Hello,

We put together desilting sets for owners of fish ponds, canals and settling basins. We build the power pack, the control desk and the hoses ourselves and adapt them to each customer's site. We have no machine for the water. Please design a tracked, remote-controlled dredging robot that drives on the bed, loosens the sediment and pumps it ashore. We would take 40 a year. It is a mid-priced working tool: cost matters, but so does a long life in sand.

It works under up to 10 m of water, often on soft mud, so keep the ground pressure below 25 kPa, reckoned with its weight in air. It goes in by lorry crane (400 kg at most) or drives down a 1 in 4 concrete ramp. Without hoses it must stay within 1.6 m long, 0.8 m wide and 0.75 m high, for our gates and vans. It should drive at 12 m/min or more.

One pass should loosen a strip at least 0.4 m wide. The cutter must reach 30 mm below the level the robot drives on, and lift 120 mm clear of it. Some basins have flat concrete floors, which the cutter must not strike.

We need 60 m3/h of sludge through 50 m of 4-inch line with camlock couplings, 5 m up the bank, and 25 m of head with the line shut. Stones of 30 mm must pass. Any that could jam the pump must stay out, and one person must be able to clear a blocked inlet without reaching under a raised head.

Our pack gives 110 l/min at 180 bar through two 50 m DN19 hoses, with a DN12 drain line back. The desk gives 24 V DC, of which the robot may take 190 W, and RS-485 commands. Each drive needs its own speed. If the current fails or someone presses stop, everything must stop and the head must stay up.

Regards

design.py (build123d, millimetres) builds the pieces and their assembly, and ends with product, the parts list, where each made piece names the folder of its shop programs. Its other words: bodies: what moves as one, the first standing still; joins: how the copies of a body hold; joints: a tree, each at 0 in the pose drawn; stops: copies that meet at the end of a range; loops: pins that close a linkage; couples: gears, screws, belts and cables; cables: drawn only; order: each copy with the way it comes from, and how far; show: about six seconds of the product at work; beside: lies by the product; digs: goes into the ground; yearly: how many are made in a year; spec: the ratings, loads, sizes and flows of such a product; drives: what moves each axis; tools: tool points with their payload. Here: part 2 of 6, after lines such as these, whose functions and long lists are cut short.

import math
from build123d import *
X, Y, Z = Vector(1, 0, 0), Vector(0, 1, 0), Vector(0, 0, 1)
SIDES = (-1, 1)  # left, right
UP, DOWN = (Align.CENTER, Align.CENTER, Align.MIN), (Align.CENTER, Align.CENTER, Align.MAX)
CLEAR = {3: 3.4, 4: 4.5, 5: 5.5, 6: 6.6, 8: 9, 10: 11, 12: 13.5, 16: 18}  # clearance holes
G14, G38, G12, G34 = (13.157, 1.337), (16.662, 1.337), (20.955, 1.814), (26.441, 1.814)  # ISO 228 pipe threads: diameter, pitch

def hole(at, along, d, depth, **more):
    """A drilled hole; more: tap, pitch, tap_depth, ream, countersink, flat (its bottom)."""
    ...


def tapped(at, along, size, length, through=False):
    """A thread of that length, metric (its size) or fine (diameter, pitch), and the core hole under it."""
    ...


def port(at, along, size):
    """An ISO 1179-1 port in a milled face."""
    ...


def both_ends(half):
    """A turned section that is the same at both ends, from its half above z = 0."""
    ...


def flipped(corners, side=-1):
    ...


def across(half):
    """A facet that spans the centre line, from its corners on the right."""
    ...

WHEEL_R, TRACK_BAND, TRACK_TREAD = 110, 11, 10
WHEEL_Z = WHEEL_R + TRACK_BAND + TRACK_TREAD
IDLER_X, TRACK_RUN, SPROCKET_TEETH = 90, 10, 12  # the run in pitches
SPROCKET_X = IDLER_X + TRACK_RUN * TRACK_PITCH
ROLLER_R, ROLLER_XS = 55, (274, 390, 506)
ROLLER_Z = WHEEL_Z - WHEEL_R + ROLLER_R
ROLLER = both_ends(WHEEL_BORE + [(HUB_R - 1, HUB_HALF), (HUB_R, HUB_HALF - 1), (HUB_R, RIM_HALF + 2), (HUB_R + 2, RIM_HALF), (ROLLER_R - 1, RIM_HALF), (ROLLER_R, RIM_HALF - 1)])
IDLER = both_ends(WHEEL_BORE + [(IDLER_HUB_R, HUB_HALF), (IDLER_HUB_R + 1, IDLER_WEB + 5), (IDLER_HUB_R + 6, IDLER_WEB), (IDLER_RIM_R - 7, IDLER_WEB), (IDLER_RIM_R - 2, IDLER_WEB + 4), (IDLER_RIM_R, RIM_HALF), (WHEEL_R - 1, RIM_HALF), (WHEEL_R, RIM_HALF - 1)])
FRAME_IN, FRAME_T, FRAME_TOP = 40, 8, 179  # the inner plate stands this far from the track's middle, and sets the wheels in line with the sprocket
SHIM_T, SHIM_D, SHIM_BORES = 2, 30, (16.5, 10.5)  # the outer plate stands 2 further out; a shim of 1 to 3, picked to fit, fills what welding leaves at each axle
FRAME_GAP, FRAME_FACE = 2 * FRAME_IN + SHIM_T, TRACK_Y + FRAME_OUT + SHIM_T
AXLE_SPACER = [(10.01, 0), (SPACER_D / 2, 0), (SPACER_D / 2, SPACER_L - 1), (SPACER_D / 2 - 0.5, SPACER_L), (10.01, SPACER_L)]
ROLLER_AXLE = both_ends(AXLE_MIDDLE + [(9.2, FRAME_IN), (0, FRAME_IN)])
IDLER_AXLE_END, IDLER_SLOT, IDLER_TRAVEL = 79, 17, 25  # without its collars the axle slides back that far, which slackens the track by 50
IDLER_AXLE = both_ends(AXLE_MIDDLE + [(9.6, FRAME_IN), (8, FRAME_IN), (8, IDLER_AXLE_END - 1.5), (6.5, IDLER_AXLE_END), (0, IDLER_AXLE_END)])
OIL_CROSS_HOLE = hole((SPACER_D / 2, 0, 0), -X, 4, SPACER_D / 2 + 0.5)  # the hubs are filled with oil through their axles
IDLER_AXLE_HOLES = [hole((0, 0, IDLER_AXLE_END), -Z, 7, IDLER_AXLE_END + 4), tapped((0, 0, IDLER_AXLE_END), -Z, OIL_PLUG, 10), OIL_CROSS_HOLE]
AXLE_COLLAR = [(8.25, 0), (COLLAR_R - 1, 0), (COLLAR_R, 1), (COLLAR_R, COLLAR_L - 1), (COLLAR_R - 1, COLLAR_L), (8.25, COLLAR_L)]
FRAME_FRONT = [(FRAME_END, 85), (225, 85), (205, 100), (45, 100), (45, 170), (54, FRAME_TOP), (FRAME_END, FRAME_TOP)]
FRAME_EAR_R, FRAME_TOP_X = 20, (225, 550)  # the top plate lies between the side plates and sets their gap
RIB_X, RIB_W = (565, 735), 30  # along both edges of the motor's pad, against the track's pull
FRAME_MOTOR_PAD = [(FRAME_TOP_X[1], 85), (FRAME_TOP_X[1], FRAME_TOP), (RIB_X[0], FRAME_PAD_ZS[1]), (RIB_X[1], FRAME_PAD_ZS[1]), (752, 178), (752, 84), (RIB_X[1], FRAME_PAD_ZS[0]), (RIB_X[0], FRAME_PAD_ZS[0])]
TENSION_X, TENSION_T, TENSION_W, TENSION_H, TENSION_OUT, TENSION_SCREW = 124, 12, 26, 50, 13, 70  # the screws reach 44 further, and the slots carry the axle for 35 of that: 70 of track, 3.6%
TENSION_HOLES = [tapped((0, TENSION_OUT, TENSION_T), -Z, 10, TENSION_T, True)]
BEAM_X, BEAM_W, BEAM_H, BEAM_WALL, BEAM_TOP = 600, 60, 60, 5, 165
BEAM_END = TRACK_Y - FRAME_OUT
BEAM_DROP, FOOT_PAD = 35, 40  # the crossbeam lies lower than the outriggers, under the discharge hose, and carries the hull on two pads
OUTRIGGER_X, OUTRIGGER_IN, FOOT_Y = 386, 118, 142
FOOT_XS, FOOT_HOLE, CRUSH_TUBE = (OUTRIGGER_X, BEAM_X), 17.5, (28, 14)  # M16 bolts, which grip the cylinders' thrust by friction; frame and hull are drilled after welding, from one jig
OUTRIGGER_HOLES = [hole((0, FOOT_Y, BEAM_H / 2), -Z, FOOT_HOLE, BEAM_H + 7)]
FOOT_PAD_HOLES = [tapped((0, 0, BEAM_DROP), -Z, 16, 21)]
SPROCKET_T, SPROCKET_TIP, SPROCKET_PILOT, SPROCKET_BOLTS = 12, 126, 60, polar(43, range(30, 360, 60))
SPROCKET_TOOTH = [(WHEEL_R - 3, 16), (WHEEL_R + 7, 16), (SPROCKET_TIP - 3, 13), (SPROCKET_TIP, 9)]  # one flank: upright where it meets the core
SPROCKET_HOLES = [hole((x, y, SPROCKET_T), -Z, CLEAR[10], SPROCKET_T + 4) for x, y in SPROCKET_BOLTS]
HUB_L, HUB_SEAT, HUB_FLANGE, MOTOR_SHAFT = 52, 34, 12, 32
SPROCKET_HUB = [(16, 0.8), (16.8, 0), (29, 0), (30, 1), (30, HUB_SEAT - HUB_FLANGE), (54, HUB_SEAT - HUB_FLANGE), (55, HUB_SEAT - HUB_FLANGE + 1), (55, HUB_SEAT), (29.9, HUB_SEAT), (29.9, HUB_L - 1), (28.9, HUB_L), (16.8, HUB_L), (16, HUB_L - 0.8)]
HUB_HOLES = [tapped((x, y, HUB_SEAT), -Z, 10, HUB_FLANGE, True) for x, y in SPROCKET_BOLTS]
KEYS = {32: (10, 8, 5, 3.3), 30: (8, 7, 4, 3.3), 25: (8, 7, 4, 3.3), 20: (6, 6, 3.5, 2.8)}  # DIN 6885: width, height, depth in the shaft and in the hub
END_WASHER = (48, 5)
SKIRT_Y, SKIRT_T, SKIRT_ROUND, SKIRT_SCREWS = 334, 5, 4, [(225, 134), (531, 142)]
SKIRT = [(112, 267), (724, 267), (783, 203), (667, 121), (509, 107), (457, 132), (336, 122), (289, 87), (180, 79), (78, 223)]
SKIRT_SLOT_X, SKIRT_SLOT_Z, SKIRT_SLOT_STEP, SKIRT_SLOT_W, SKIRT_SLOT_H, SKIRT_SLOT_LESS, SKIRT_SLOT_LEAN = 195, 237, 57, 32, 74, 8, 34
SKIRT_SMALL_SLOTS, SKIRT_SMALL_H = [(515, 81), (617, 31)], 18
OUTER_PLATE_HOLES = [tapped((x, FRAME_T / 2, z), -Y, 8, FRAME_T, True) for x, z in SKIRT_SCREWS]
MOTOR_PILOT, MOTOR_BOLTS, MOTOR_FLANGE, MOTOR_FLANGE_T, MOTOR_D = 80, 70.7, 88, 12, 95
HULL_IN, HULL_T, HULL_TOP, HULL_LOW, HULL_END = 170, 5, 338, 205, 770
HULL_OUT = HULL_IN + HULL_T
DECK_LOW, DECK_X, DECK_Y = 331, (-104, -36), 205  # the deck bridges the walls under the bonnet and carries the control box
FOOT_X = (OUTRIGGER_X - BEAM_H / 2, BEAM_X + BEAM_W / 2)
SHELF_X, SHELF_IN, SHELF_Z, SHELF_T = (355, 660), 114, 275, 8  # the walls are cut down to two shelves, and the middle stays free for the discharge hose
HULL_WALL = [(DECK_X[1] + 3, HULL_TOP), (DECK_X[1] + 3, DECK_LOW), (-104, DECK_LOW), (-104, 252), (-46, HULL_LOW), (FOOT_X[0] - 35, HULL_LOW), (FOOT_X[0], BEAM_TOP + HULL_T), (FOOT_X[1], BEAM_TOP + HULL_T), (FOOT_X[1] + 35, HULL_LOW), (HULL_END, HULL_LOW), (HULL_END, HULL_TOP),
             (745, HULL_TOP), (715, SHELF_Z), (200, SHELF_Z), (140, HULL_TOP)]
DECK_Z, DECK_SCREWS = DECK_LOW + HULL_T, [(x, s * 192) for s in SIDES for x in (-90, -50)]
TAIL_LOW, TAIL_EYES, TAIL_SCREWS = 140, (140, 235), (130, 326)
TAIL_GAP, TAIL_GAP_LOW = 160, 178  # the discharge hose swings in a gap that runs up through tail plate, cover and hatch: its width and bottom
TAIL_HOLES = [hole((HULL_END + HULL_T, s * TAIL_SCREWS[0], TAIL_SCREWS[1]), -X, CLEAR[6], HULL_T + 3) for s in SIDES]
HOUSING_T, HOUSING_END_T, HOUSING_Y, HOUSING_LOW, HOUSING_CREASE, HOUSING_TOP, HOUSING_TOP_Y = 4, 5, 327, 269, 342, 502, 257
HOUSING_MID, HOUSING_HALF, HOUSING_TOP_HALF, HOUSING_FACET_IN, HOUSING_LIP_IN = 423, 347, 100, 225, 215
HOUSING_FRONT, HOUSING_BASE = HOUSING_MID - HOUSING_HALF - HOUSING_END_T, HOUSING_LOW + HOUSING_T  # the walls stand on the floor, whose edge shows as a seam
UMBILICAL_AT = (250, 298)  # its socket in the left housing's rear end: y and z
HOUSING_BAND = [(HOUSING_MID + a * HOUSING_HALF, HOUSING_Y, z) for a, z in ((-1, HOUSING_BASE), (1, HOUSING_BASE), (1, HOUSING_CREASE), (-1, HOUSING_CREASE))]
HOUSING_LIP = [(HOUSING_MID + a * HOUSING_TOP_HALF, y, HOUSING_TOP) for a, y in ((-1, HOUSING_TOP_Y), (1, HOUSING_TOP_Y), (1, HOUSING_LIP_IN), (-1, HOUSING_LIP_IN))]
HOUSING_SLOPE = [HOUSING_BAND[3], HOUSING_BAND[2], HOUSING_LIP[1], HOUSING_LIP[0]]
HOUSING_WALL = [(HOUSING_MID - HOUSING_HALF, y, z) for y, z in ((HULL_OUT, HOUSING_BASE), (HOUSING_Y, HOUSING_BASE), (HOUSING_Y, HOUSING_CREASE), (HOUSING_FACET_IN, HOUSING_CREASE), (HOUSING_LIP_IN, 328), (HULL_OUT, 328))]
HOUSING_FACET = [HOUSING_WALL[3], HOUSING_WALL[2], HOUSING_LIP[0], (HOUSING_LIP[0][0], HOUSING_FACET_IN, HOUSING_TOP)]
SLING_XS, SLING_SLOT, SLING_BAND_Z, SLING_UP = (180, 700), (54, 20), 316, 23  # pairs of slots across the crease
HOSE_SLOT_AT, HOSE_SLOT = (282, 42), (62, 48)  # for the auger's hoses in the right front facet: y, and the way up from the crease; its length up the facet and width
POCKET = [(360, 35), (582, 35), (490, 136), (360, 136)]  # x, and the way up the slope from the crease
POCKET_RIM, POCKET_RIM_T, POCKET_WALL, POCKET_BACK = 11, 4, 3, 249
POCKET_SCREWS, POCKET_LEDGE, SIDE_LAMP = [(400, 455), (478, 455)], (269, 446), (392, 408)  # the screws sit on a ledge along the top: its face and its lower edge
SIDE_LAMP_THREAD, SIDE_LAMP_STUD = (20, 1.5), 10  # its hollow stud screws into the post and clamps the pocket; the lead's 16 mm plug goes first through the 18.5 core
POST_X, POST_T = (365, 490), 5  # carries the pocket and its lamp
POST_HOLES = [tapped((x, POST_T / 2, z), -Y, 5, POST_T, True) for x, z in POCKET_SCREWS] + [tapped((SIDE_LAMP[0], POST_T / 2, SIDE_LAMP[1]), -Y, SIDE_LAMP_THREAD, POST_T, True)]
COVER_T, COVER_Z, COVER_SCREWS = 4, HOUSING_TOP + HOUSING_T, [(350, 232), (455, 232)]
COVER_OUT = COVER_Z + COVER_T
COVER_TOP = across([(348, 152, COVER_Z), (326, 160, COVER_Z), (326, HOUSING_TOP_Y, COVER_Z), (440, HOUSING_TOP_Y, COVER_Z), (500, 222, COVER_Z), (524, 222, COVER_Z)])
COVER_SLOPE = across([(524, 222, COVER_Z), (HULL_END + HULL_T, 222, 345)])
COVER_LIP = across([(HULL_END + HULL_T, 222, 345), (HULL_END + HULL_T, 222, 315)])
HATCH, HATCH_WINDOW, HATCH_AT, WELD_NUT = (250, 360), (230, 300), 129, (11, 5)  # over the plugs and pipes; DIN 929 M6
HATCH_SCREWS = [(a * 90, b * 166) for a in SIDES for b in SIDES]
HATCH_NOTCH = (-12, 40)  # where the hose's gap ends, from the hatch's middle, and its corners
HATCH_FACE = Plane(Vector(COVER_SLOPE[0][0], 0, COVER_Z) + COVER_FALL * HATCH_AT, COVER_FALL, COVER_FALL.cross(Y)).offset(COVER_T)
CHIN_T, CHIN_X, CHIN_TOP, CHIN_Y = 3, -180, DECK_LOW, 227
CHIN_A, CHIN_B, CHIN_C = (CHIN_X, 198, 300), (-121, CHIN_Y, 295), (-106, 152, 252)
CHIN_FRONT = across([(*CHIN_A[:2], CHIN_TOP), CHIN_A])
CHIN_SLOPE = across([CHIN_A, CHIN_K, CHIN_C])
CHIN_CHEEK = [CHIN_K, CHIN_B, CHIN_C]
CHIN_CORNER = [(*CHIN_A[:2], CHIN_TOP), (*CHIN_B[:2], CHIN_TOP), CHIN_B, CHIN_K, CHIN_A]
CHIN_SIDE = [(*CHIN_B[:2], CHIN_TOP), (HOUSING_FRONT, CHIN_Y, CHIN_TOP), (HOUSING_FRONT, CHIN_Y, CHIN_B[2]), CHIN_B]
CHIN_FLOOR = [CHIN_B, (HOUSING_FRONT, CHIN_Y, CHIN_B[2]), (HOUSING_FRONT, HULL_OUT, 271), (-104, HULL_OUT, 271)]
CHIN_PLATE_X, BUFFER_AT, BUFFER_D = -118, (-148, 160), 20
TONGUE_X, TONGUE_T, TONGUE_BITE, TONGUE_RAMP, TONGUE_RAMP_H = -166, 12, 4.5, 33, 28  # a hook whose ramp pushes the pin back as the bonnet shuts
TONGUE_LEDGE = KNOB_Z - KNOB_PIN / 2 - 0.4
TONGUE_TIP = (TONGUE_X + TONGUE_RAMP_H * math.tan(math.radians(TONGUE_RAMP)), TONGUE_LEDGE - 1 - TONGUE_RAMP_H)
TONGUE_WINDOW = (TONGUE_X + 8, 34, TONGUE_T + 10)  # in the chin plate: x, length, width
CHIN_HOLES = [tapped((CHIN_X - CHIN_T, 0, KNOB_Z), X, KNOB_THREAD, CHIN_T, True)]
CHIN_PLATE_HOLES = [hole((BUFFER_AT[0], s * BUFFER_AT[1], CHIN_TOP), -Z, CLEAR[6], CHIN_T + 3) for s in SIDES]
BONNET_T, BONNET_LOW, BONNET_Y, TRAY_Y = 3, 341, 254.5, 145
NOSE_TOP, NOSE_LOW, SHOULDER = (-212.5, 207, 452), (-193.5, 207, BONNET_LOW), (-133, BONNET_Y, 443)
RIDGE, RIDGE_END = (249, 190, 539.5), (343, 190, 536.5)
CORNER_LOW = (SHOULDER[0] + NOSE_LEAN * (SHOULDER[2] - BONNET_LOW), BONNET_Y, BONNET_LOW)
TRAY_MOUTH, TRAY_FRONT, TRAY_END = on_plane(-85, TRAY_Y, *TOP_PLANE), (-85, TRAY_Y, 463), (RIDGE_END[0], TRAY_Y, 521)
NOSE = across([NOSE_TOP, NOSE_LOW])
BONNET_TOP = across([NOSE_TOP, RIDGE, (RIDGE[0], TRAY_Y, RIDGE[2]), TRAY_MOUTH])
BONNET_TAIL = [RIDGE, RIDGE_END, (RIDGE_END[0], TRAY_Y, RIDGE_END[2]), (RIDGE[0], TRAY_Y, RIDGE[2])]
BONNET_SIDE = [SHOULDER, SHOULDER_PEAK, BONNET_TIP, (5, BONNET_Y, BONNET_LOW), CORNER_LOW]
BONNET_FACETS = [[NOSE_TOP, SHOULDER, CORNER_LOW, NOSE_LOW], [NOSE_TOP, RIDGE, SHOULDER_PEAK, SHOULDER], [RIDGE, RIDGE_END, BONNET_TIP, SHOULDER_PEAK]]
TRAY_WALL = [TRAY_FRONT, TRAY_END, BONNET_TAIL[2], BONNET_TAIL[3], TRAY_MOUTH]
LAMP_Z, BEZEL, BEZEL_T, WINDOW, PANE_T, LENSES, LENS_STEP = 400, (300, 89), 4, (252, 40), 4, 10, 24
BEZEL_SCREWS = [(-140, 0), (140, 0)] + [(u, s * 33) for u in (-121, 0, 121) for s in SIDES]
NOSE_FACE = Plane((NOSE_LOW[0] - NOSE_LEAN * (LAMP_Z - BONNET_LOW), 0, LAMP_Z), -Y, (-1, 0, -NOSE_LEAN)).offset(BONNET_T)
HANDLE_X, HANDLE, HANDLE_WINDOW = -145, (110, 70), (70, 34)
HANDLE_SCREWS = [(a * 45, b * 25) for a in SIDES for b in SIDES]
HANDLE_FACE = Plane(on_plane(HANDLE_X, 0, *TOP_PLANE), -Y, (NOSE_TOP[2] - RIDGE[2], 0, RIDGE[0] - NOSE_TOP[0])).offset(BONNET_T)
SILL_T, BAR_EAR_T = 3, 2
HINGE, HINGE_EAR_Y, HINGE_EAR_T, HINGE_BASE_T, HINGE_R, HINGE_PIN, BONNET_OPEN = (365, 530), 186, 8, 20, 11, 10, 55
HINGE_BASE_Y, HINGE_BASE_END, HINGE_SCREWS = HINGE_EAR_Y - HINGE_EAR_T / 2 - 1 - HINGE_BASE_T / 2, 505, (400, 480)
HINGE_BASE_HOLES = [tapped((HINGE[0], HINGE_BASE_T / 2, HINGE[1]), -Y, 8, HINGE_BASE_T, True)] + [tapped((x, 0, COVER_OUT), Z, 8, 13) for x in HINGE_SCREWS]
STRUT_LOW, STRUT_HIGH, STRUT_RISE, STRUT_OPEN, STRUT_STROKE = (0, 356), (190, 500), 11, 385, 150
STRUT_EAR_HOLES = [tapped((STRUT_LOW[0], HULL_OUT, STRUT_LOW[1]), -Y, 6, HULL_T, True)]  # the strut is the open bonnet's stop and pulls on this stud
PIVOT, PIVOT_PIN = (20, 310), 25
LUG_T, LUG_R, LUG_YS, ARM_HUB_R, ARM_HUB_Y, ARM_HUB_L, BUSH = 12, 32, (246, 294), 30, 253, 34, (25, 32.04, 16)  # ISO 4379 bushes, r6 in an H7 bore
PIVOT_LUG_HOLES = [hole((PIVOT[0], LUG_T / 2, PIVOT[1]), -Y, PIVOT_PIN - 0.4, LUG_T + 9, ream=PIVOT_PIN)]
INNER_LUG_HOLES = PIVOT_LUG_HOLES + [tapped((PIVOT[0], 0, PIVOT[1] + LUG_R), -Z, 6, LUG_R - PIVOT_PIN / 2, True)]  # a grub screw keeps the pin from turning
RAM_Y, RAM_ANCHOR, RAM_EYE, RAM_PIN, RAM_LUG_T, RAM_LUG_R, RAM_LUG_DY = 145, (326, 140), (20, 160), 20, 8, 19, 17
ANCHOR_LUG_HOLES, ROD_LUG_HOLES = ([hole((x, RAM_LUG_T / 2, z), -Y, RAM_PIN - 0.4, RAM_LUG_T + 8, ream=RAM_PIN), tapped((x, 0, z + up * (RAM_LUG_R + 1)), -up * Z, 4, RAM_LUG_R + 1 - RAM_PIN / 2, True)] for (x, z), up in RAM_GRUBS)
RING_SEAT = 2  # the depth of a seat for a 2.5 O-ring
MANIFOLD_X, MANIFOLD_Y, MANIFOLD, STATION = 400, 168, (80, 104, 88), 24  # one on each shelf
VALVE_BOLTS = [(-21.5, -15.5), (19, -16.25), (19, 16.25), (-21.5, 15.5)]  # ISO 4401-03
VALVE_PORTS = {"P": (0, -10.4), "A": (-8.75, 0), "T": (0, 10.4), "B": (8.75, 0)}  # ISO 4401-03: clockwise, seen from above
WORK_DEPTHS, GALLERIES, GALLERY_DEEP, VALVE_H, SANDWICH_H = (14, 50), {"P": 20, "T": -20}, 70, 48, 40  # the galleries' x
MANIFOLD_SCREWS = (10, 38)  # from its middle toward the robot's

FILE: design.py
def manifold_holes():
    w, long, h = MANIFOLD
    holes = [tapped((0, s * y, 0), Z, 8, 12) for s in SIDES for y in MANIFOLD_SCREWS]
    for x in GALLERIES.values():
        for s in SIDES:
            holes += [hole((x, s * long / 2, h - GALLERY_DEEP), -s * Y, 12, long / 2 + 5), port((x, s * long / 2, h - GALLERY_DEEP), -s * Y, G12)]
    for place in SIDES:
        y0, way = place * STATION, -place
        holes += [tapped((x, y0 + y, h), -Z, 5, 10) for x, y in VALVE_BOLTS]
        for name, x in GALLERIES.items():
            slant = Vector(x, 0, -GALLERY_DEEP)
            holes.append(hole(Vector(0, y0 + VALVE_PORTS[name][1], h) - slant.normalized(), slant.normalized(), 7, round(slant.length) + 1))
        for reach, deep in zip((1, -1), WORK_DEPTHS):
            x = way * reach * VALVE_PORTS["B"][0]
            holes += [hole((x, y0, h), -Z, 7, deep + 6), hole((way * w / 2, y0, h - deep), -way * X, 8, w / 2 - way * x + 6), port((way * w / 2, y0, h - deep), -way * X, G38)]
    return holes


PORT_BLOCK, PORT_BLOCK_X, PORT_BLOCK_Y, PORT_BLOCK_CORNER, PORT_X, BANJO_Z, BANJO_DROP = (90, 50, 103), 470, 25.5, 6, 465, 578, 11
PORT_BLOCK_SCREWS, PORT_BLOCK_SINK, DRAIN_AT = [(437, 0), (486, 15)], 14, (501, -7)  # x, and y outward from the block's middle
PORT_RING, DRAIN_RING = (18, 2.5), (12, 2.5)  # O-rings under the blocks
PORT_BLOCK_FLUTES, FLUTE_DEEP = (-14, 14), 2  # V-grooves down the front, beside its corners


def port_block_holes(side):
    x, h = PORT_X - PORT_BLOCK_X, PORT_BLOCK[2]
    holes = [hole((x, 0, h), -Z, 16, h + 6), hole((x, 0, 0), Z, PORT_RING[0] + 2 * PORT_RING[1], RING_SEAT, flat=True), tapped((x, 0, h), -Z, (22, 1.5), 14), port((x, side * PORT_BLOCK[1] / 2, BANJO_Z - COVER_Z), -side * Y, G34)]
    for a, b in PORT_BLOCK_SCREWS:
        holes += [hole((a - PORT_BLOCK_X, side * b, h), -Z, CLEAR[8], h + 4), hole((a - PORT_BLOCK_X, side * b, h), -Z, 14.5, PORT_BLOCK_SINK, flat=True)]
    if side > 0:
        spot = (DRAIN_AT[0] - PORT_BLOCK_X, DRAIN_AT[1])
        holes += [hole((*spot, h), -Z, 10, h + 4), port((*spot, h), -Z, G38), hole((*spot, 0), Z, DRAIN_RING[0] + 2 * DRAIN_RING[1], RING_SEAT, flat=True)]
    return holes


# The distributor hangs under the cover and carries both port blocks. It leads oil to the two manifolds, and through a cartridge valve straight to the pump
DISTRIBUTOR, DISTRIBUTOR_SCREWS = (PORT_BLOCK[0], 140, 77), [(x, s * 61) for x in (440, 478) for s in SIDES]
DISTRIBUTOR_Z, DISTRIBUTOR_XS = COVER_Z - DISTRIBUTOR[2], [PORT_BLOCK_X + s * DISTRIBUTOR[0] / 2 for s in SIDES]
CROSS_WAYS, DRAIN_Z = {"P": (493, 447), "T": (445, 467)}, 492  # x and z of the two galleries that run across
PUMP_PORTS = [Vector(DISTRIBUTOR_XS[0], s * PORT_BLOCK_Y, z) for s, (_, z) in zip(SIDES, CROSS_WAYS.values())]
CAVITY_AT, CAVITY_THREAD, CAVITY_STEPS = Vector(DISTRIBUTOR_XS[1], -PORT_BLOCK_Y, CROSS_WAYS["P"][1]), (22.225, 1.814), ((17.5, 28), (15.9, 38))  # size 10 two-way cavity, 7/8-14 UNF
CAVITY_SEAT, CAVITY_LEAD = (23.9, 15), 30  # the O-ring's seat of SAE J1926-1 size 10: its mouth and its taper; the lead-in for the nose's ring
CAVITY_RING, NOSE_RING, NOSE_GROOVE = (19.2, 2.5), (12.4, 1.8), (13, 31, 33.5)  # the groove's diameter, and its two sides below the face
DRAIN_PORT = Vector(DRAIN_AT[0], DISTRIBUTOR[1] / 2, DRAIN_Z)


def distributor_holes():
    half, drain_y, feed = DISTRIBUTOR[1] / 2, PORT_BLOCK_Y + DRAIN_AT[1], Vector(PORT_X, -PORT_BLOCK_Y, COVER_Z)
    slant = Vector(CROSS_WAYS["P"][0], 0, CROSS_WAYS["P"][1]) - feed
    holes = [tapped((x, y, COVER_Z), -Z, 8, 14) for x, y in DISTRIBUTOR_SCREWS + [(x, s * (PORT_BLOCK_Y + y)) for x, y in PORT_BLOCK_SCREWS for s in SIDES]]
    for x, z in CROSS_WAYS.values():
        holes += [h for s in SIDES for h in (hole((x, s * half, z), -s * Y, 12, half + 5), port((x, s * half, z), -s * Y, G12))]
    holes += [hole(feed - slant.normalized() * 4, slant.normalized(), 14, round(slant.length) + 8), hole((PORT_X, PORT_BLOCK_Y, COVER_Z), -Z, 16, COVER_Z - CROSS_WAYS["T"][1] + 10)]
    (neck, step), (nose, deep) = CAVITY_STEPS
    holes += [tapped(CAVITY_AT, -X, CAVITY_THREAD, 15), hole(CAVITY_AT, -X, neck, step, flat=True), hole(CAVITY_AT, -X, nose - 0.4, deep + 5, ream=nose)]
    holes += [h for at, deep in zip(PUMP_PORTS, (60, PORT_X - DISTRIBUTOR_XS[0] + 4)) for h in (hole(at, X, 12, deep), port(at, X, G12))]
    return holes + [hole((DRAIN_AT[0], drain_y, COVER_Z), -Z, 10, COVER_Z - DRAIN_Z + 6), hole(DRAIN_PORT, -Y, 8, half - drain_y + 3), port(DRAIN_PORT, -Y, G14)]


FITTING_L, ELBOW_RISE, BANJO_RISE, TEE_TURN, BENT_AT, BENT_L, BENT_ANGLE, BENT_TURN = 42, 34, 17, 35, 36, 46, 42, 14

# ---- Electrics
EBOX_X, EBOX, EBOX_WALL, EBOX_FLOOR, EBOX_R, BOARD_RISE = -50, (130, 170, 52), 10, 9, 8, 6  # under the bonnet, where its lid and all its plugs lie open
EBOX_SCREWS = [(a * 58, b * 78) for a in SIDES for b in SIDES] + [(a * 60, b * 26) for a in SIDES for b in SIDES] + [(-11, b * 80) for b in SIDES]  # between the sockets, so that no thread breaks into one
EBOX_FEET = [(a * 60, b * 55) for a in SIDES for b in SIDES]
BOARD, BOARD_T, BOARD_SCREWS = (96, 136), 1.6, [(a * 42, b * 62) for a in SIDES for b in SIDES]
SOCKET_Z, EBOX_GASKET_T, EBOX_LID_T = 38, 2, 6
LEADS = {"left track": (-1, 0), "lift": (-1, 22), "pump": (1, -22), "right track": (1, 22), "auger": (1, -44), "light bar": (1, 0), "left lamp": (-1, 44), "right lamp": (1, 44)}  # the side of its socket, and its x
LEAD_SOCKETS = [((x, s * EBOX[1] / 2, SOCKET_Z), s * Y) for s, x in LEADS.values()]
SUPPLY_SOCKET = ((-30, -EBOX[1] / 2, SOCKET_Z - 3), -Y)
SMALL_PLUG, LARGE_PLUG = ((12, 1.5), (12, 1), 16, 48), ((20, 1.5), (22, 1.5), 28, 80)  # wet-mate: the socket's thread, the sleeve's thread and diameter, how far the pair stands out
SOCKET_TAIL = 30  # how far the umbilical's socket stands in from the outer face of its wall
VALVE_PLUGS, LAMP_PLUGS, MAIN_PLUG = [(-38, y) for y in range(-42, 47, 22)], [(x, 61) for x in (-14, 8, 28)], (-20, -60)  # keyed plugs on the board
EBOX_JIG_HOLES = [tapped(at, -way, SMALL_PLUG[0], EBOX_WALL, True) for at, way in LEAD_SOCKETS] + [tapped(SUPPLY_SOCKET[0], Y, LARGE_PLUG[0], EBOX_WALL, True)] + [tapped((x, y, 0), Z, 5, 11) for x, y in EBOX_FEET]
EBOX_LID_HOLES = [hole((x, y, EBOX_LID_T), -Z, CLEAR[4], EBOX_LID_T + 3) for x, y in EBOX_SCREWS]
EBOX_TOP_HOLES = [tapped((x, y, EBOX[2]), -Z, 4, 11) for x, y in EBOX_SCREWS]
EBOX_JIG_HOLES += [tapped((x, y, EBOX_FLOOR), -Z, 3, 5.5) for x, y in BOARD_SCREWS]


# ======== Features that many pieces share
def on(at, axis=Z, x=None):
    """A place with its z along axis."""
    return Location(Plane(Vector(at), x_dir=x or (Z if abs(Vector(axis).normalized().X) > 0.9 else X), z_dir=axis))


def side_view(y):
    """A sketch plane that takes x and z; it extrudes to the left."""
    return Plane.XZ.offset(-y)


def outline(points, radius=0):
    with BuildSketch() as sketch:
        area = sum(a[0] * b[1] - a[1] * b[0] for a, b in zip(points, [*points[1:], points[0]]))
        Polygon(*(points if area > 0 else points[::-1]), align=None)
        if radius:
            fillet(sketch.vertices(), radius)
    return sketch.sketch


def spun(section):
    """A section (r, z) revolved about z."""
    with BuildPart() as body:
        with BuildSketch(Plane.XZ):
            add(outline(section))
        revolve(axis=Axis.Z)
    return body.part


def bores(holes):
    """What the drills, reamers, countersinks and taps take away."""
    cutters = []
    for h in holes:
        r = h.get("ream", h["d"]) / 2
        section = [(0, -h["depth"]), (r, (0 if "flat" in h else 0.6 * r) - h["depth"])]
        if "tap" in h:
            end = min(h["tap_depth"], h["depth"] - 0.6 * r - 0.01)
            section += [(r, -end), (h["tap"] / 2, -end)]
            r = h["tap"] / 2
        if "countersink" in h:
            section += [(r, r - h["countersink"] / 2)]
            r = h["countersink"] / 2
        cutters.append(spun(section + [(r, 0), (0, 0)]).solid().moved(on(h["at"], -h["along"])))
    return cutters


def drill(holes):
    for cutter in bores(holes):
        add(cutter, mode=Mode.SUBTRACT)


def normal_of(corners, inside):
    p = [Vector(c) for c in corners]
    n = sum((a.cross(b) for a, b in zip(p, p[1:] + p[:1])), Vector()).normalized()
    return n if n.dot(p[0] - Vector(inside)) > 0 else -n


def lap(over, under, t_over, t_under, inside):
    """At a welded corner: how far one sheet runs on to cover the other's edge, and how far that one stops short."""
    cos = normal_of(over, inside).dot(normal_of(under, inside))
    run_on = (t_under - t_over * cos) / math.sqrt(1 - cos * cos)
    return run_on, -run_on * cos


def folded(facets, bends, thick, inside, radius=None, laps=()):
    """Sheet metal from the facets of its inner skin, bent between the pairs named; facets that meet elsewhere leave a seam to weld.
    laps: (facet, its neighbour in another piece, how far its edge runs on there)."""
    radius = radius or thick
    normals = [normal_of(f, inside) for f in facets]
    angle = lambda i, j: math.acos(normals[i].dot(normals[j]))
    hollow = lambda i, j: (sum(map(Vector, facets[j]), Vector()) / len(facets[j]) - Vector(facets[i][0])).dot(normals[i]) > 0
    skin_r = lambda i, j: -radius - thick if hollow(i, j) else radius
    lies_in = lambda p, f: abs((p - Vector(f[0])).dot(normal_of(f, inside))) < 1e-4
    solids, hinges = [], {}
    for i, facet in enumerate(facets):
        p = [Vector(c) for c in facet]
        if sum((a.cross(b) for a, b in zip(p, p[1:] + p[:1])), Vector()).dot(normals[i]) < 0:
            p.reverse()
        lines = []
        for a, b in zip(p, p[1:] + p[:1]):
            way, move, fold = (b - a).normalized(), 0, None
            for j, other in enumerate(facets):
                span = sorted((Vector(c) - a).dot(way) for c in other)
                if j != i and lies_in(a, other) and lies_in(b, other) and normals[i].dot(normals[j]) < 0.99999 and span[0] < (b - a).length - 1 and span[-1] > 1:
                    fold = j if (i, j) in bends or (j, i) in bends else fold
                    move = -0.3 if fold is None else -abs(skin_r(i, fold)) * math.tan(angle(i, fold) / 2)
            move += sum(d for k, other, d in laps if k == i and lies_in(a, other) and lies_in(b, other))
            lines.append((a + way.cross(normals[i]) * move, way, fold))
        corners = []
        for (a, u, _), (b, v, _) in zip(lines[-1:] + lines[:-1], lines):
            corners.append(a + u * ((b - a).cross(v).dot(normals[i]) / u.cross(v).dot(normals[i])))
        for k, (_, _, fold) in enumerate(lines):
            if fold is not None:
                hinges[i, fold] = (corners[k], corners[(k + 1) % len(corners)])
        solids.append(Solid.extrude(Face(Wire.make_polygon(corners)), normals[i] * thick))
    for i, j in bends:
        a, b = hinges[i, j]
        way = (b - a).normalized()
        other = sorted((c - a).dot(way) for c in hinges[j, i])
        ends = [a + way * max(0, other[0]), a + way * min((b - a).length, other[1])]
        crowded = lambda p: any((p - q).length < thick for pair in bends if pair != (i, j) for q in hinges[pair])
        a, b = (p + way * relief * crowded(p) for p, relief in zip(ends, (1, -1)))  # a relief where two bends meet
        edge = Face(Wire.make_polygon([a, b, b + normals[i] * thick, a + normals[i] * thick]))
        solids.append(Solid.revolve(edge, math.degrees(angle(i, j)), Axis(a - normals[i] * skin_r(i, j), normals[i].cross(normals[j]))))
    return solids[0].fuse(*solids[1:]).clean()


def strip(path, y0, y1):
    """Facets of a band that follows a path in the side view."""
    return [[(a[0], y0, a[1]), (b[0], y0, b[1]), (b[0], y1, b[1]), (a[0], y1, a[1])] for a, b in zip(path, path[1:])]


def keyway(bore, length):
    """The slot that a broach cuts toward +x."""
    width, _, _, deep = KEYS[bore]
    return Solid.make_box(bore / 2 + deep, width, 4 * length, Plane((0, -width / 2, -2 * length)))


def parallel_key(d, length):  # DIN 6885 A, for a shaft of that diameter
    with BuildPart(mode=Mode.PRIVATE) as key:
        with BuildSketch():
            SlotOverall(length, KEYS[d][0])
        extrude(amount=KEYS[d][1])
    return key.part


def key_place(d, middle):
    """Where a key lies in a shaft along z, toward +x."""
    return on((d / 2 - KEYS[d][2], 0, middle), X, Z)


def key_seat(d, middle, length):
    return parallel_key(d, length).moved(key_place(d, middle))


# ======== Undercarriage
def track_plate_sketch():
    with BuildSketch() as sketch:
        add(outline(FRAME_FRONT))
        with Locations([(x, ROLLER_Z) for x in ROLLER_XS]):
            Circle(FRAME_EAR_R)
            Circle(CLEAR[10] / 2, mode=Mode.SUBTRACT)
        with Locations((IDLER_X + IDLER_TRAVEL - 50, WHEEL_Z)):
            SlotCenterToCenter(100, IDLER_SLOT, mode=Mode.SUBTRACT)
    return sketch.sketch


def make_track_outer_plate():
    with BuildPart() as plate:
        with BuildSketch(Plane.XZ):
            add(track_plate_sketch())
        extrude(amount=FRAME_T / 2, both=True)
        drill(OUTER_PLATE_HOLES)
    return plate.part


INNER_PLATE_HOLES = [hole((SPROCKET_X + a * MOTOR_BOLTS / 2, FRAME_T / 2, WHEEL_Z + b * MOTOR_BOLTS / 2), -Y, CLEAR[10], FRAME_T + 5) for a in SIDES for b in SIDES]


def make_track_inner_plate():
    with BuildPart() as plate:
        with BuildSketch(Plane.XZ):
            add(track_plate_sketch())
            add(outline(FRAME_MOTOR_PAD))
            with Locations((SPROCKET_X, WHEEL_Z)):
                Circle(MOTOR_PILOT / 2 + 0.15, mode=Mode.SUBTRACT)
        extrude(amount=FRAME_T / 2, both=True)
        drill(INNER_PLATE_HOLES)
    return plate.part


def make_motor_rib():
    a, b = RIB_X
    with BuildPart() as rib:
        with BuildSketch():
            add(outline([(a, 0), (b, 0), (b, -RIB_W / 2), (b - 40, -RIB_W), (a + 10, -RIB_W), (a, 10 - RIB_W)]))
        extrude(amount=FRAME_T / 2, both=True)
    return rib.part


def make_track_top_plate():
    with BuildPart() as plate:
        Box(FRAME_TOP_X[1] - FRAME_TOP_X[0], FRAME_GAP, FRAME_T, align=(Align.MIN, Align.CENTER, Align.MAX))
    return plate.part


def make_tension_bracket():
    with BuildPart() as bracket:
        Box(TENSION_H, TENSION_W, TENSION_T, align=(Align.CENTER, Align.MIN, Align.MIN))
        drill(TENSION_HOLES)
    return bracket.part


def box_tube(width, y0, y1, holes):
    with BuildPart() as tube:
        with BuildSketch(side_view(y1)):
            RectangleRounded(width, BEAM_H, 2 * BEAM_WALL)
            RectangleRounded(width - 2 * BEAM_WALL, BEAM_H - 2 * BEAM_WALL, BEAM_WALL, mode=Mode.SUBTRACT)
        extrude(amount=y1 - y0)
        drill(holes)
    return tube.part


def make_crossbeam():
    return box_tube(BEAM_W, -BEAM_END, BEAM_END, [])


def make_foot_pad():
    with BuildPart() as pad:
        Box(FOOT_PAD, FOOT_PAD, BEAM_DROP, align=UP)
        drill(FOOT_PAD_HOLES)
    return pad.part


def make_outrigger():
    return box_tube(BEAM_H, OUTRIGGER_IN, BEAM_END, OUTRIGGER_HOLES)


def make_crush_tube():  # stands inside the hollow section and carries a foot bolt's pull
    return ring(CRUSH_TUBE[0], FOOT_HOLE, BEAM_H - 2 * BEAM_WALL)


def lug(eye, radius, root_x, root_z, thick, holes):
    with BuildPart() as part:
        with BuildSketch(Plane.XZ):
            with BuildLine():
                way = 1 if root_x > eye[0] else -1
                rim = ThreePointArc((eye[0], eye[1] + radius), (eye[0] - way * radius, eye[1]), (eye[0], eye[1] - radius))
                Polyline(rim @ 1, (root_x, root_z[0]), (root_x, root_z[1]), rim @ 0)
            make_face()
        extrude(amount=thick / 2, both=True)
        drill(holes)
    return part.part


def make_anchor_lug():
    return lug(RAM_ANCHOR, RAM_LUG_R, FOOT_X[0], (BEAM_TOP - BEAM_H + 8, BEAM_TOP - 8), RAM_LUG_T, ANCHOR_LUG_HOLES)


def make_roller():
    return spun(ROLLER)


def make_idler():
    return spun(IDLER)


ROLLER_AXLE_HOLES = [tapped((0, 0, s * FRAME_IN), -s * Z, 10, 20) for s in SIDES]
ROLLER_OIL_WAY = [hole((0, 0, s * FRAME_IN), -s * Z, 5, FRAME_IN + 2) for s in SIDES] + [OIL_CROSS_HOLE]  # the two bolts close it


def make_roller_axle():
    with BuildPart() as axle:
        add(spun(ROLLER_AXLE))
        drill(ROLLER_AXLE_HOLES + ROLLER_OIL_WAY)
    return axle.part


def make_idler_axle():
    with BuildPart() as axle:
        add(spun(IDLER_AXLE))
        drill(IDLER_AXLE_HOLES)
    return axle.part


def make_axle_spacer():
    return spun(AXLE_SPACER)


def make_idler_shim():
    return ring(SHIM_D, SHIM_BORES[0], SHIM_T)


def make_roller_shim():
    return ring(SHIM_D, SHIM_BORES[1], SHIM_T)


def make_axle_collar():
    return spun(AXLE_COLLAR)


def make_track_sprocket():
    with BuildPart() as sprocket:
        with BuildSketch():
            Circle(WHEEL_R - 0.2)
            with PolarLocations(0, SPROCKET_TEETH, 180 / SPROCKET_TEETH):
                add(outline(both_ends(SPROCKET_TOOTH)))
            Circle(SPROCKET_PILOT / 2 + 0.05, mode=Mode.SUBTRACT)
            with PolarLocations(77, 6):
                Circle(17, mode=Mode.SUBTRACT)  # lets the mud out
        extrude(amount=SPROCKET_T)
        drill(SPROCKET_HOLES)
    return sprocket.part


def make_sprocket_hub():
    with BuildPart() as hub:
        add(spun(SPROCKET_HUB))
        add(keyway(MOTOR_SHAFT, HUB_L), mode=Mode.SUBTRACT)
        drill(HUB_HOLES)
    return hub.part


def make_end_washer():
    with BuildPart() as washer:
        with BuildSketch():
            Circle(END_WASHER[0] / 2)
            Circle(CLEAR[8] / 2, mode=Mode.SUBTRACT)
        extrude(amount=END_WASHER[1])
    return washer.part


def skirt_blank():
    lean = math.tan(math.radians(SKIRT_SLOT_LEAN))
    slots = [(SKIRT_SLOT_X + k * SKIRT_SLOT_STEP, SKIRT_SLOT_W, SKIRT_SLOT_H - k * SKIRT_SLOT_LESS, 4) for k in range(5)] + [(x, w, SKIRT_SMALL_H, 0) for x, w in SKIRT_SMALL_SLOTS]
    with BuildPart() as skirt:
        with BuildSketch(Plane.XZ):
            add(outline(SKIRT, 5))
            for x, w, h, rise in slots:
                add(outline([(x, SKIRT_SLOT_Z), (x + w, SKIRT_SLOT_Z), (x + w + lean * (h - rise), SKIRT_SLOT_Z - h + rise), (x + lean * h, SKIRT_SLOT_Z - h)]), mode=Mode.SUBTRACT)
            with Locations(SKIRT_SCREWS):
                Circle(CLEAR[8] / 2, mode=Mode.SUBTRACT)
        extrude(amount=SKIRT_T / 2, both=True)
    return skirt.part


def skirt(side):  # its top edge is milled round, where a fold would rub on the track
    y, z = side * SKIRT_T / 2, SKIRT[0][1]
    with BuildPart() as plate:
        add(skirt_blank())
        with BuildSketch(Plane.YZ):
            with Locations((y, z)):
                Rectangle(2 * SKIRT_ROUND, 2 * SKIRT_ROUND)
            with Locations((y - side * SKIRT_ROUND, z - SKIRT_ROUND)):
                Circle(SKIRT_ROUND, mode=Mode.SUBTRACT)
        extrude(amount=SKIRT[2][0], mode=Mode.SUBTRACT)
    return plate.part


def make_skirt_left():
    return skirt(-1)


def make_skirt_right():
    return skirt(1)


# ======== Hull
HULL_INSIDE = (HOUSING_MID, 0, 320)


def foot_holes(side):
    return [hole((x, side * FOOT_Y, BEAM_TOP), Z, FOOT_HOLE, HULL_T + 7) for x in FOOT_XS]


def hull_side(side):
    wall = [(x, side * HULL_IN, z) for x, z in HULL_WALL]
    foot = strip([(x, BEAM_TOP + HULL_T) for x in FOOT_X], side * HULL_IN, side * OUTRIGGER_IN)[0]
    with BuildPart() as hull:
        add(folded([wall, foot], [(0, 1)], HULL_T, HULL_INSIDE))
        drill(foot_holes(side))
        if side > 0:
            with BuildSketch(side_view(HULL_OUT)):  # the gas strut's ear
                x, z = STRUT_LOW
                add(outline([(x - 30, HULL_TOP), (x + 30, HULL_TOP), (x + 10, z + 12), (x - 10, z + 12)]))
            extrude(amount=HULL_T)
            drill(STRUT_EAR_HOLES)
    return hull.part


def make_hull_side_left():
    return hull_side(-1)


def make_hull_side_right():
    return hull_side(1)


def make_manifold_shelf():
    with BuildPart() as shelf:
        with BuildSketch():
            add(outline([(SHELF_X[0], SHELF_IN), (SHELF_X[1], SHELF_IN), (SHELF_X[1], HULL_IN), (SHELF_X[0], HULL_IN)], 2))
            with Locations([(MANIFOLD_X, MANIFOLD_Y - y) for y in MANIFOLD_SCREWS]):
                Circle(CLEAR[8] / 2, mode=Mode.SUBTRACT)
        extrude(amount=SHELF_T / 2, both=True)
    return shelf.part


DECK_HOLES = [hole((EBOX_X + x, y, DECK_LOW), Z, CLEAR[5], HULL_T + 3, countersink=11.4) for x, y in EBOX_FEET]


def make_deck():
    with BuildPart() as deck:
        with BuildSketch(Plane.XY.offset(DECK_LOW)):
            with Locations((EBOX_X, 0)):
                RectangleRounded(*EBOX[:2], 3)
            with Locations((sum(DECK_X) / 2, 0)):
                RectangleRounded(DECK_X[1] - DECK_X[0], 2 * DECK_Y, 3)
            with Locations(DECK_SCREWS):
                Circle(CLEAR[6] / 2, mode=Mode.SUBTRACT)
        extrude(amount=HULL_T)
        drill(DECK_HOLES)
    return deck.part


def tail_gap(grow=0):
    """The tail plate's opening, seen from behind; it is open at the top."""
    r = TAIL_GAP / 2
    with BuildSketch() as gap:
        with Locations((0, TAIL_GAP_LOW + r)):
            Circle(r + grow)
            Rectangle(2 * (r + grow), HULL_TOP - TAIL_GAP_LOW - r, align=(Align.CENTER, Align.MIN))
    return gap.sketch


def make_tail_plate():
    with BuildPart() as plate:
        with BuildSketch(Plane.YZ.offset(HULL_END)):
            add(outline([(-HULL_OUT, HULL_TOP), (-HULL_OUT, HULL_LOW), (-80, TAIL_LOW), (80, TAIL_LOW), (HULL_OUT, HULL_LOW), (HULL_OUT, HULL_TOP)]))
            add(tail_gap(), mode=Mode.SUBTRACT)
            with Locations([(s * TAIL_EYES[0], TAIL_EYES[1]) for s in SIDES]):
                Circle(CLEAR[12] / 2, mode=Mode.SUBTRACT)
        extrude(amount=HULL_T)
        drill(TAIL_HOLES)
    return plate.part


def ring(outer, inner, thick, spots=(), d=None):
    with BuildPart() as part:
        with BuildSketch():
            Circle(outer / 2)
            Circle(inner / 2, mode=Mode.SUBTRACT)
            if spots:
                with Locations(spots):
                    Circle(d / 2, mode=Mode.SUBTRACT)
        extrude(amount=thick)
    return part.part

def make_housing_floor():
    with BuildPart() as floor:
        Box(2 * (HOUSING_HALF + HOUSING_END_T), HOUSING_Y + HOUSING_T - HULL_OUT, HOUSING_T, align=UP)
        with GridLocations(2 * HOUSING_HALF - 120, 1, 2, 1):
            Cylinder(12, 3 * HOUSING_T, mode=Mode.SUBTRACT)  # drains
    return floor.part


HOUSING_LAP = lap(HOUSING_SLOPE, HOUSING_FACET, HOUSING_T, HOUSING_END_T, HULL_INSIDE)


def rearward(corners):
    return [(2 * HOUSING_MID - x, y, z) for x, y, z in corners]


def slope_face(side):
    """The outer face of a housing's slope, and the sign of its y that leads up from the crease."""
    corners = flipped(HOUSING_SLOPE, side)
    n = normal_of(corners, HULL_INSIDE)
    return Plane(Vector(0, *corners[0][1:]) + n * HOUSING_T, X, n), -side


def housing_side(side):
    facets = [flipped(f, side) for f in (HOUSING_SLOPE, HOUSING_BAND, HOUSING_LIP)]
    laps = [(k, flipped(end(f), side), d) for k, f, d in ((0, HOUSING_FACET, HOUSING_LAP[0]), (1, HOUSING_WALL, HOUSING_END_T)) for end in (list, rearward)]
    face, up = slope_face(side)
    with BuildPart() as housing:
        add(folded(facets, [(0, 1), (0, 2)], HOUSING_T, HULL_INSIDE, laps=laps))
        with BuildSketch(face):
            add(outline([(x, up * v) for x, v in POCKET], 6))
            with Locations([(x, up * SLING_UP) for x in (SLING_XS[0] - 4, SLING_XS[1] - 10)]):
                RectangleRounded(*SLING_SLOT, 4)
        extrude(amount=-HOUSING_T, mode=Mode.SUBTRACT)
        with BuildSketch(side_view(side * (HOUSING_Y + HOUSING_T / 2))):
            with Locations([(x + 4, SLING_BAND_Z) for x in SLING_XS]):
                RectangleRounded(*SLING_SLOT, 4)
        extrude(amount=HOUSING_T, both=True, mode=Mode.SUBTRACT)
        drill(housing_holes(side))
    return housing.part


def housing_holes(side):
    return [hole((x, side * y, COVER_Z), -Z, CLEAR[6], HOUSING_T + 3) for x, y in COVER_SCREWS]


def make_housing_side_left():
    return housing_side(-1)


def make_housing_side_right():
    return housing_side(1)


def housing_end(side):
    with BuildPart() as end:
        add(folded([flipped(HOUSING_FACET, side), flipped(HOUSING_WALL, side)], [(0, 1)], HOUSING_END_T, HULL_INSIDE, laps=[(0, flipped(HOUSING_SLOPE, side), HOUSING_LAP[1])]))
    return end.part


def make_housing_end_left():  # turned round, it is the right housing's rear end too
    return housing_end(-1)


def make_housing_rear_end():  # the left housing's
    with BuildPart() as end:
        add(housing_end(1))
        with BuildSketch(Plane.YZ.offset(HOUSING_FRONT)):
            with Locations(UMBILICAL_AT):
                Circle(LARGE_PLUG[1][0] / 2 + 0.25)
        extrude(amount=HOUSING_END_T, mode=Mode.SUBTRACT)
    return end.part


FACET_UP = (Vector(HOUSING_FACET[3]) - Vector(HOUSING_FACET[0])).normalized()
HOSE_SLOT_FACE = Plane(Vector(HOUSING_FACET[0][0], HOSE_SLOT_AT[0], HOUSING_CREASE) + FACET_UP * HOSE_SLOT_AT[1], FACET_UP, FACET_UP.cross(Y))


def make_housing_end_right():
    with BuildPart() as end:
        add(housing_end(1))
        with BuildSketch(HOSE_SLOT_FACE):
            RectangleRounded(*HOSE_SLOT, 12)
        extrude(amount=HOUSING_END_T, mode=Mode.SUBTRACT)
    return end.part


def make_pocket_post():
    with BuildPart() as post:
        with BuildSketch(Plane.XZ):
            low, waist = HOUSING_BASE, SIDE_LAMP[1] - 40
            add(outline([(POST_X[0], low), (POST_X[0] + 55, low), (POST_X[0] + 55, waist), (POST_X[1], waist + 60), (POST_X[1], HOUSING_TOP), (POST_X[0], HOUSING_TOP)]))
        extrude(amount=POST_T / 2, both=True)
        drill(POST_HOLES)
    return post.part


def side_pocket(side):
    face, up = slope_face(side)
    rise = abs(face.y_dir.Z)

    def room(shrink, back):
        """From the slope straight in to the pocket's back."""
        with BuildPart() as body:
            with BuildSketch(face.offset(POCKET_RIM_T if back > POCKET_BACK else 0)):
                shift = POCKET_RIM_T * abs(face.z_dir.Z) / rise * (back > POCKET_BACK)
                with Locations((0, -up * shift)):
                    add(outline(inset([(x, up * v) for x, v in POCKET], shrink), 5))
            extrude(amount=150, dir=-side * Y)
            split(bisect_by=Plane((0, side * back, 0), X, side * Y))
        return body.part

    with BuildPart() as pocket:
        with BuildSketch(face):
            add(outline(inset([(x, up * v) for x, v in POCKET], -POCKET_RIM), 9))
        extrude(amount=POCKET_RIM_T)
        fillet(pocket.faces().sort_by(Axis(face.origin, face.z_dir))[-1].edges(), 2.5)
        add(room(2.2, POCKET_BACK))
        add(room(2.2 + POCKET_WALL, POCKET_BACK + POCKET_WALL).split(Plane.XY.offset(POCKET_LEDGE[1]), Keep.BOTTOM), mode=Mode.SUBTRACT)
        add(room(2.2 + POCKET_WALL, POCKET_LEDGE[0]), mode=Mode.SUBTRACT)
        with BuildSketch(side_view(side * POCKET_BACK)):
            with Locations(POCKET_SCREWS):
                Circle(CLEAR[5] / 2)
            with Locations(SIDE_LAMP):
                Circle(SIDE_LAMP_THREAD[0] / 2 + 0.5)
        extrude(amount=POCKET_LEDGE[0] - POCKET_BACK, both=True, mode=Mode.SUBTRACT)
    return pocket.part


def inset(points, d):
    """A convex outline with every side moved in by d."""
    p = [Vector(c) for c in points]
    turn = math.copysign(1, (p[1] - p[0]).cross(p[2] - p[1]).Z)
    ways = [Z.cross(b - a).normalized() * turn for a, b in zip(p, p[1:] + p[:1])]
    return [tuple(c + (u + v) * (d / (1 + u.dot(v))))[:2] for c, u, v in zip(p, ways[-1:] + ways[:-1], ways)]


def make_side_pocket_left():
    return side_pocket(-1)


def make_side_pocket_right():
    return side_pocket(1)


def pivot_lug(holes):
    return lug(PIVOT, LUG_R, HOUSING_FRONT, (HOUSING_LOW + 3, HOUSING_CREASE - 4), LUG_T, holes)


def make_outer_pivot_lug():
    return pivot_lug(PIVOT_LUG_HOLES)


def make_inner_pivot_lug():
    return pivot_lug(INNER_LUG_HOLES)


CHIN_INSIDE = (0, 0, 320)


def make_chin():
    with BuildPart() as chin:
        add(folded([CHIN_SLOPE, CHIN_FRONT, CHIN_CHEEK, flipped(CHIN_CHEEK)], [(0, 1), (0, 2), (0, 3)], CHIN_T, CHIN_INSIDE))
        drill(CHIN_HOLES)
    return chin.part


def chin_side(side):
    with BuildPart() as part:
        add(folded([flipped(f, side) for f in (CHIN_SIDE, CHIN_CORNER, CHIN_FLOOR)], [(0, 1), (0, 2)], CHIN_T, CHIN_INSIDE))
    return part.part


def make_chin_side_left():
    return chin_side(-1)


def make_chin_side_right():
    return chin_side(1)


def make_chin_plate():
    half = [CHIN_A[:2], (CHIN_B[0] - 2, CHIN_Y - 1), (CHIN_B[0] + 2, CHIN_Y), (HOUSING_FRONT, CHIN_Y), (HOUSING_FRONT, HULL_OUT), (CHIN_PLATE_X + 8, HULL_OUT), (CHIN_PLATE_X, HULL_IN - 20)]
    with BuildPart() as plate:
        with BuildSketch(Plane.XY.offset(CHIN_TOP - CHIN_T)):
            add(outline(half + [(x, -y) for x, y in half[::-1]]))
            with Locations((TONGUE_WINDOW[0], 0)):
                RectangleRounded(*TONGUE_WINDOW[1:], 3, mode=Mode.SUBTRACT)
            with Locations(DECK_SCREWS):
                Circle(CLEAR[6] / 2, mode=Mode.SUBTRACT)
        extrude(amount=CHIN_T)
        drill(CHIN_PLATE_HOLES)
    return plate.part


COVER_FIXINGS = [(spot, CLEAR[8]) for spot in DISTRIBUTOR_SCREWS] + [((x, s * HINGE_BASE_Y), CLEAR[8]) for x in HINGE_SCREWS for s in SIDES] + [((x, s * y), CLEAR[6]) for x, y in COVER_SCREWS for s in SIDES]


def hatch_gap(grow=0):
    """The hose's gap in hatch and cover; it is open to the rear."""
    start, corner = HATCH_NOTCH
    with BuildSketch() as gap:
        with Locations((start - grow, 0)):
            RectangleRounded(HATCH[0], TAIL_GAP + 2 * grow, corner + grow, align=(Align.MIN, Align.CENTER))
    return gap.sketch


def make_rear_cover():
    with BuildPart() as cover:
        add(folded([COVER_SLOPE, COVER_TOP, COVER_LIP], [(0, 1), (0, 2)], COVER_T, HULL_INSIDE))
        with BuildSketch(Plane.XY.offset(COVER_Z)):
            with Locations((PORT_BLOCK_X, 0)):
                RectangleRounded(PORT_BLOCK[0] + 1, 2 * PORT_BLOCK_Y + PORT_BLOCK[1] + 1, 3)
            for spot, d in COVER_FIXINGS:
                with Locations(spot):
                    Circle(d / 2)
        extrude(amount=COVER_T, mode=Mode.SUBTRACT)
        with BuildSketch(HATCH_FACE):
            add(hatch_gap())
        extrude(amount=-60, mode=Mode.SUBTRACT)
        with Locations((HULL_END + HULL_T, 0, HULL_TOP)):
            Box(3 * COVER_T, TAIL_GAP, 60, mode=Mode.SUBTRACT)
        with BuildSketch(Plane.YZ.offset(HULL_END + HULL_T)):
            with Locations([(s * TAIL_SCREWS[0], TAIL_SCREWS[1]) for s in SIDES]):
                Circle(CLEAR[6] / 2)
        extrude(amount=COVER_T, mode=Mode.SUBTRACT)
        with BuildSketch(HATCH_FACE):
            RectangleRounded(*HATCH_WINDOW, 15)
            with Locations(HATCH_SCREWS):
                Circle(CLEAR[6] / 2)
        extrude(amount=-COVER_T, mode=Mode.SUBTRACT)
    return cover.part


def cover_plate(size, screws):
    with BuildPart() as plate:
        with BuildSketch():
            RectangleRounded(*size, 20)
            with Locations(screws):
                Circle(CLEAR[6] / 2, mode=Mode.SUBTRACT)
        extrude(amount=COVER_T)
    return plate.part


def make_hatch():
    with BuildPart() as hatch:
        add(cover_plate(HATCH, HATCH_SCREWS))
        with BuildSketch():
            add(hatch_gap())
        extrude(amount=COVER_T, mode=Mode.SUBTRACT)
    return hatch.part


def make_hinge_base():
    x, z = HINGE
    with BuildPart() as base:
        with BuildSketch(Plane.XZ):
            add(outline([(x - HINGE_R, COVER_OUT), (HINGE_BASE_END, COVER_OUT), (HINGE_BASE_END, z - 3), (HINGE_BASE_END - 15, z + 1), (x, z + 1), (x - HINGE_R, z)]))
            with Locations(HINGE):
                Circle(HINGE_R)
        extrude(amount=HINGE_BASE_T / 2, both=True)
        drill(HINGE_BASE_HOLES)
    return base.part


# ======== Bonnet
BONNET_INSIDE = (50, 0, 380)


def make_bonnet_top():
    with BuildPart() as top:
        add(folded([BONNET_TOP, NOSE, BONNET_TAIL, flipped(BONNET_TAIL)], [(0, 1), (0, 2), (0, 3)], BONNET_T, BONNET_INSIDE))
        for face, window, screws in ((NOSE_FACE, WINDOW, BEZEL_SCREWS), (HANDLE_FACE, HANDLE_WINDOW, HANDLE_SCREWS)):
            with BuildSketch(face):
                RectangleRounded(*window, 3)
                with Locations(screws):
                    Circle(CLEAR[4] / 2)
            extrude(amount=-BONNET_T, mode=Mode.SUBTRACT)
    return top.part


def bonnet_side(side):
    with BuildPart() as part:
        add(folded([flipped(f, side) for f in (BONNET_SIDE, *BONNET_FACETS)], [(0, 1), (0, 2), (0, 3)], BONNET_T, BONNET_INSIDE))
    return part.part


def make_bonnet_side_left():
    return bonnet_side(-1)


def make_bonnet_side_right():
    return bonnet_side(1)


def make_bonnet_tray():
    slope = (RIDGE[2] - NOSE_TOP[2]) / (RIDGE[0] - NOSE_TOP[0])
    with BuildPart() as tray:
        add(folded([across([TRAY_FRONT, TRAY_END]), TRAY_WALL, flipped(TRAY_WALL), across([TRAY_MOUTH, TRAY_FRONT])], [(0, 1), (0, 2), (0, 3)], BONNET_T, (100, 0, 600), laps=[(3, BONNET_TOP, -BONNET_T * slope)]))
    return tray.part


def make_bonnet_sill():
    half = [NOSE_LOW[:2], CORNER_LOW[:2], (CORNER_LOW[0] + 10, BONNET_Y), (CORNER_LOW[0] + 10, CHIN_Y - 10), (CHIN_PLATE_X - 12, HULL_IN - 20)]
    with BuildPart() as sill:
        with BuildSketch(Plane.XY.offset(BONNET_LOW)):
            add(outline(half + [(x, -y) for x, y in half[::-1]]))
        extrude(amount=SILL_T)
    return sill.part


def make_lock_tongue():
    throat, back = TONGUE_X + TONGUE_BITE + 1.5, TONGUE_TIP[0] + 3
    with BuildPart() as tongue:
        with BuildSketch(Plane.XZ):
            add(outline([(throat, BONNET_LOW), (throat, TONGUE_LEDGE), (TONGUE_X, TONGUE_LEDGE), (TONGUE_X, TONGUE_LEDGE - 1), TONGUE_TIP, (back, TONGUE_TIP[1] + 2), (back, BONNET_LOW)]))
        extrude(amount=TONGUE_T / 2, both=True)
    return tongue.part
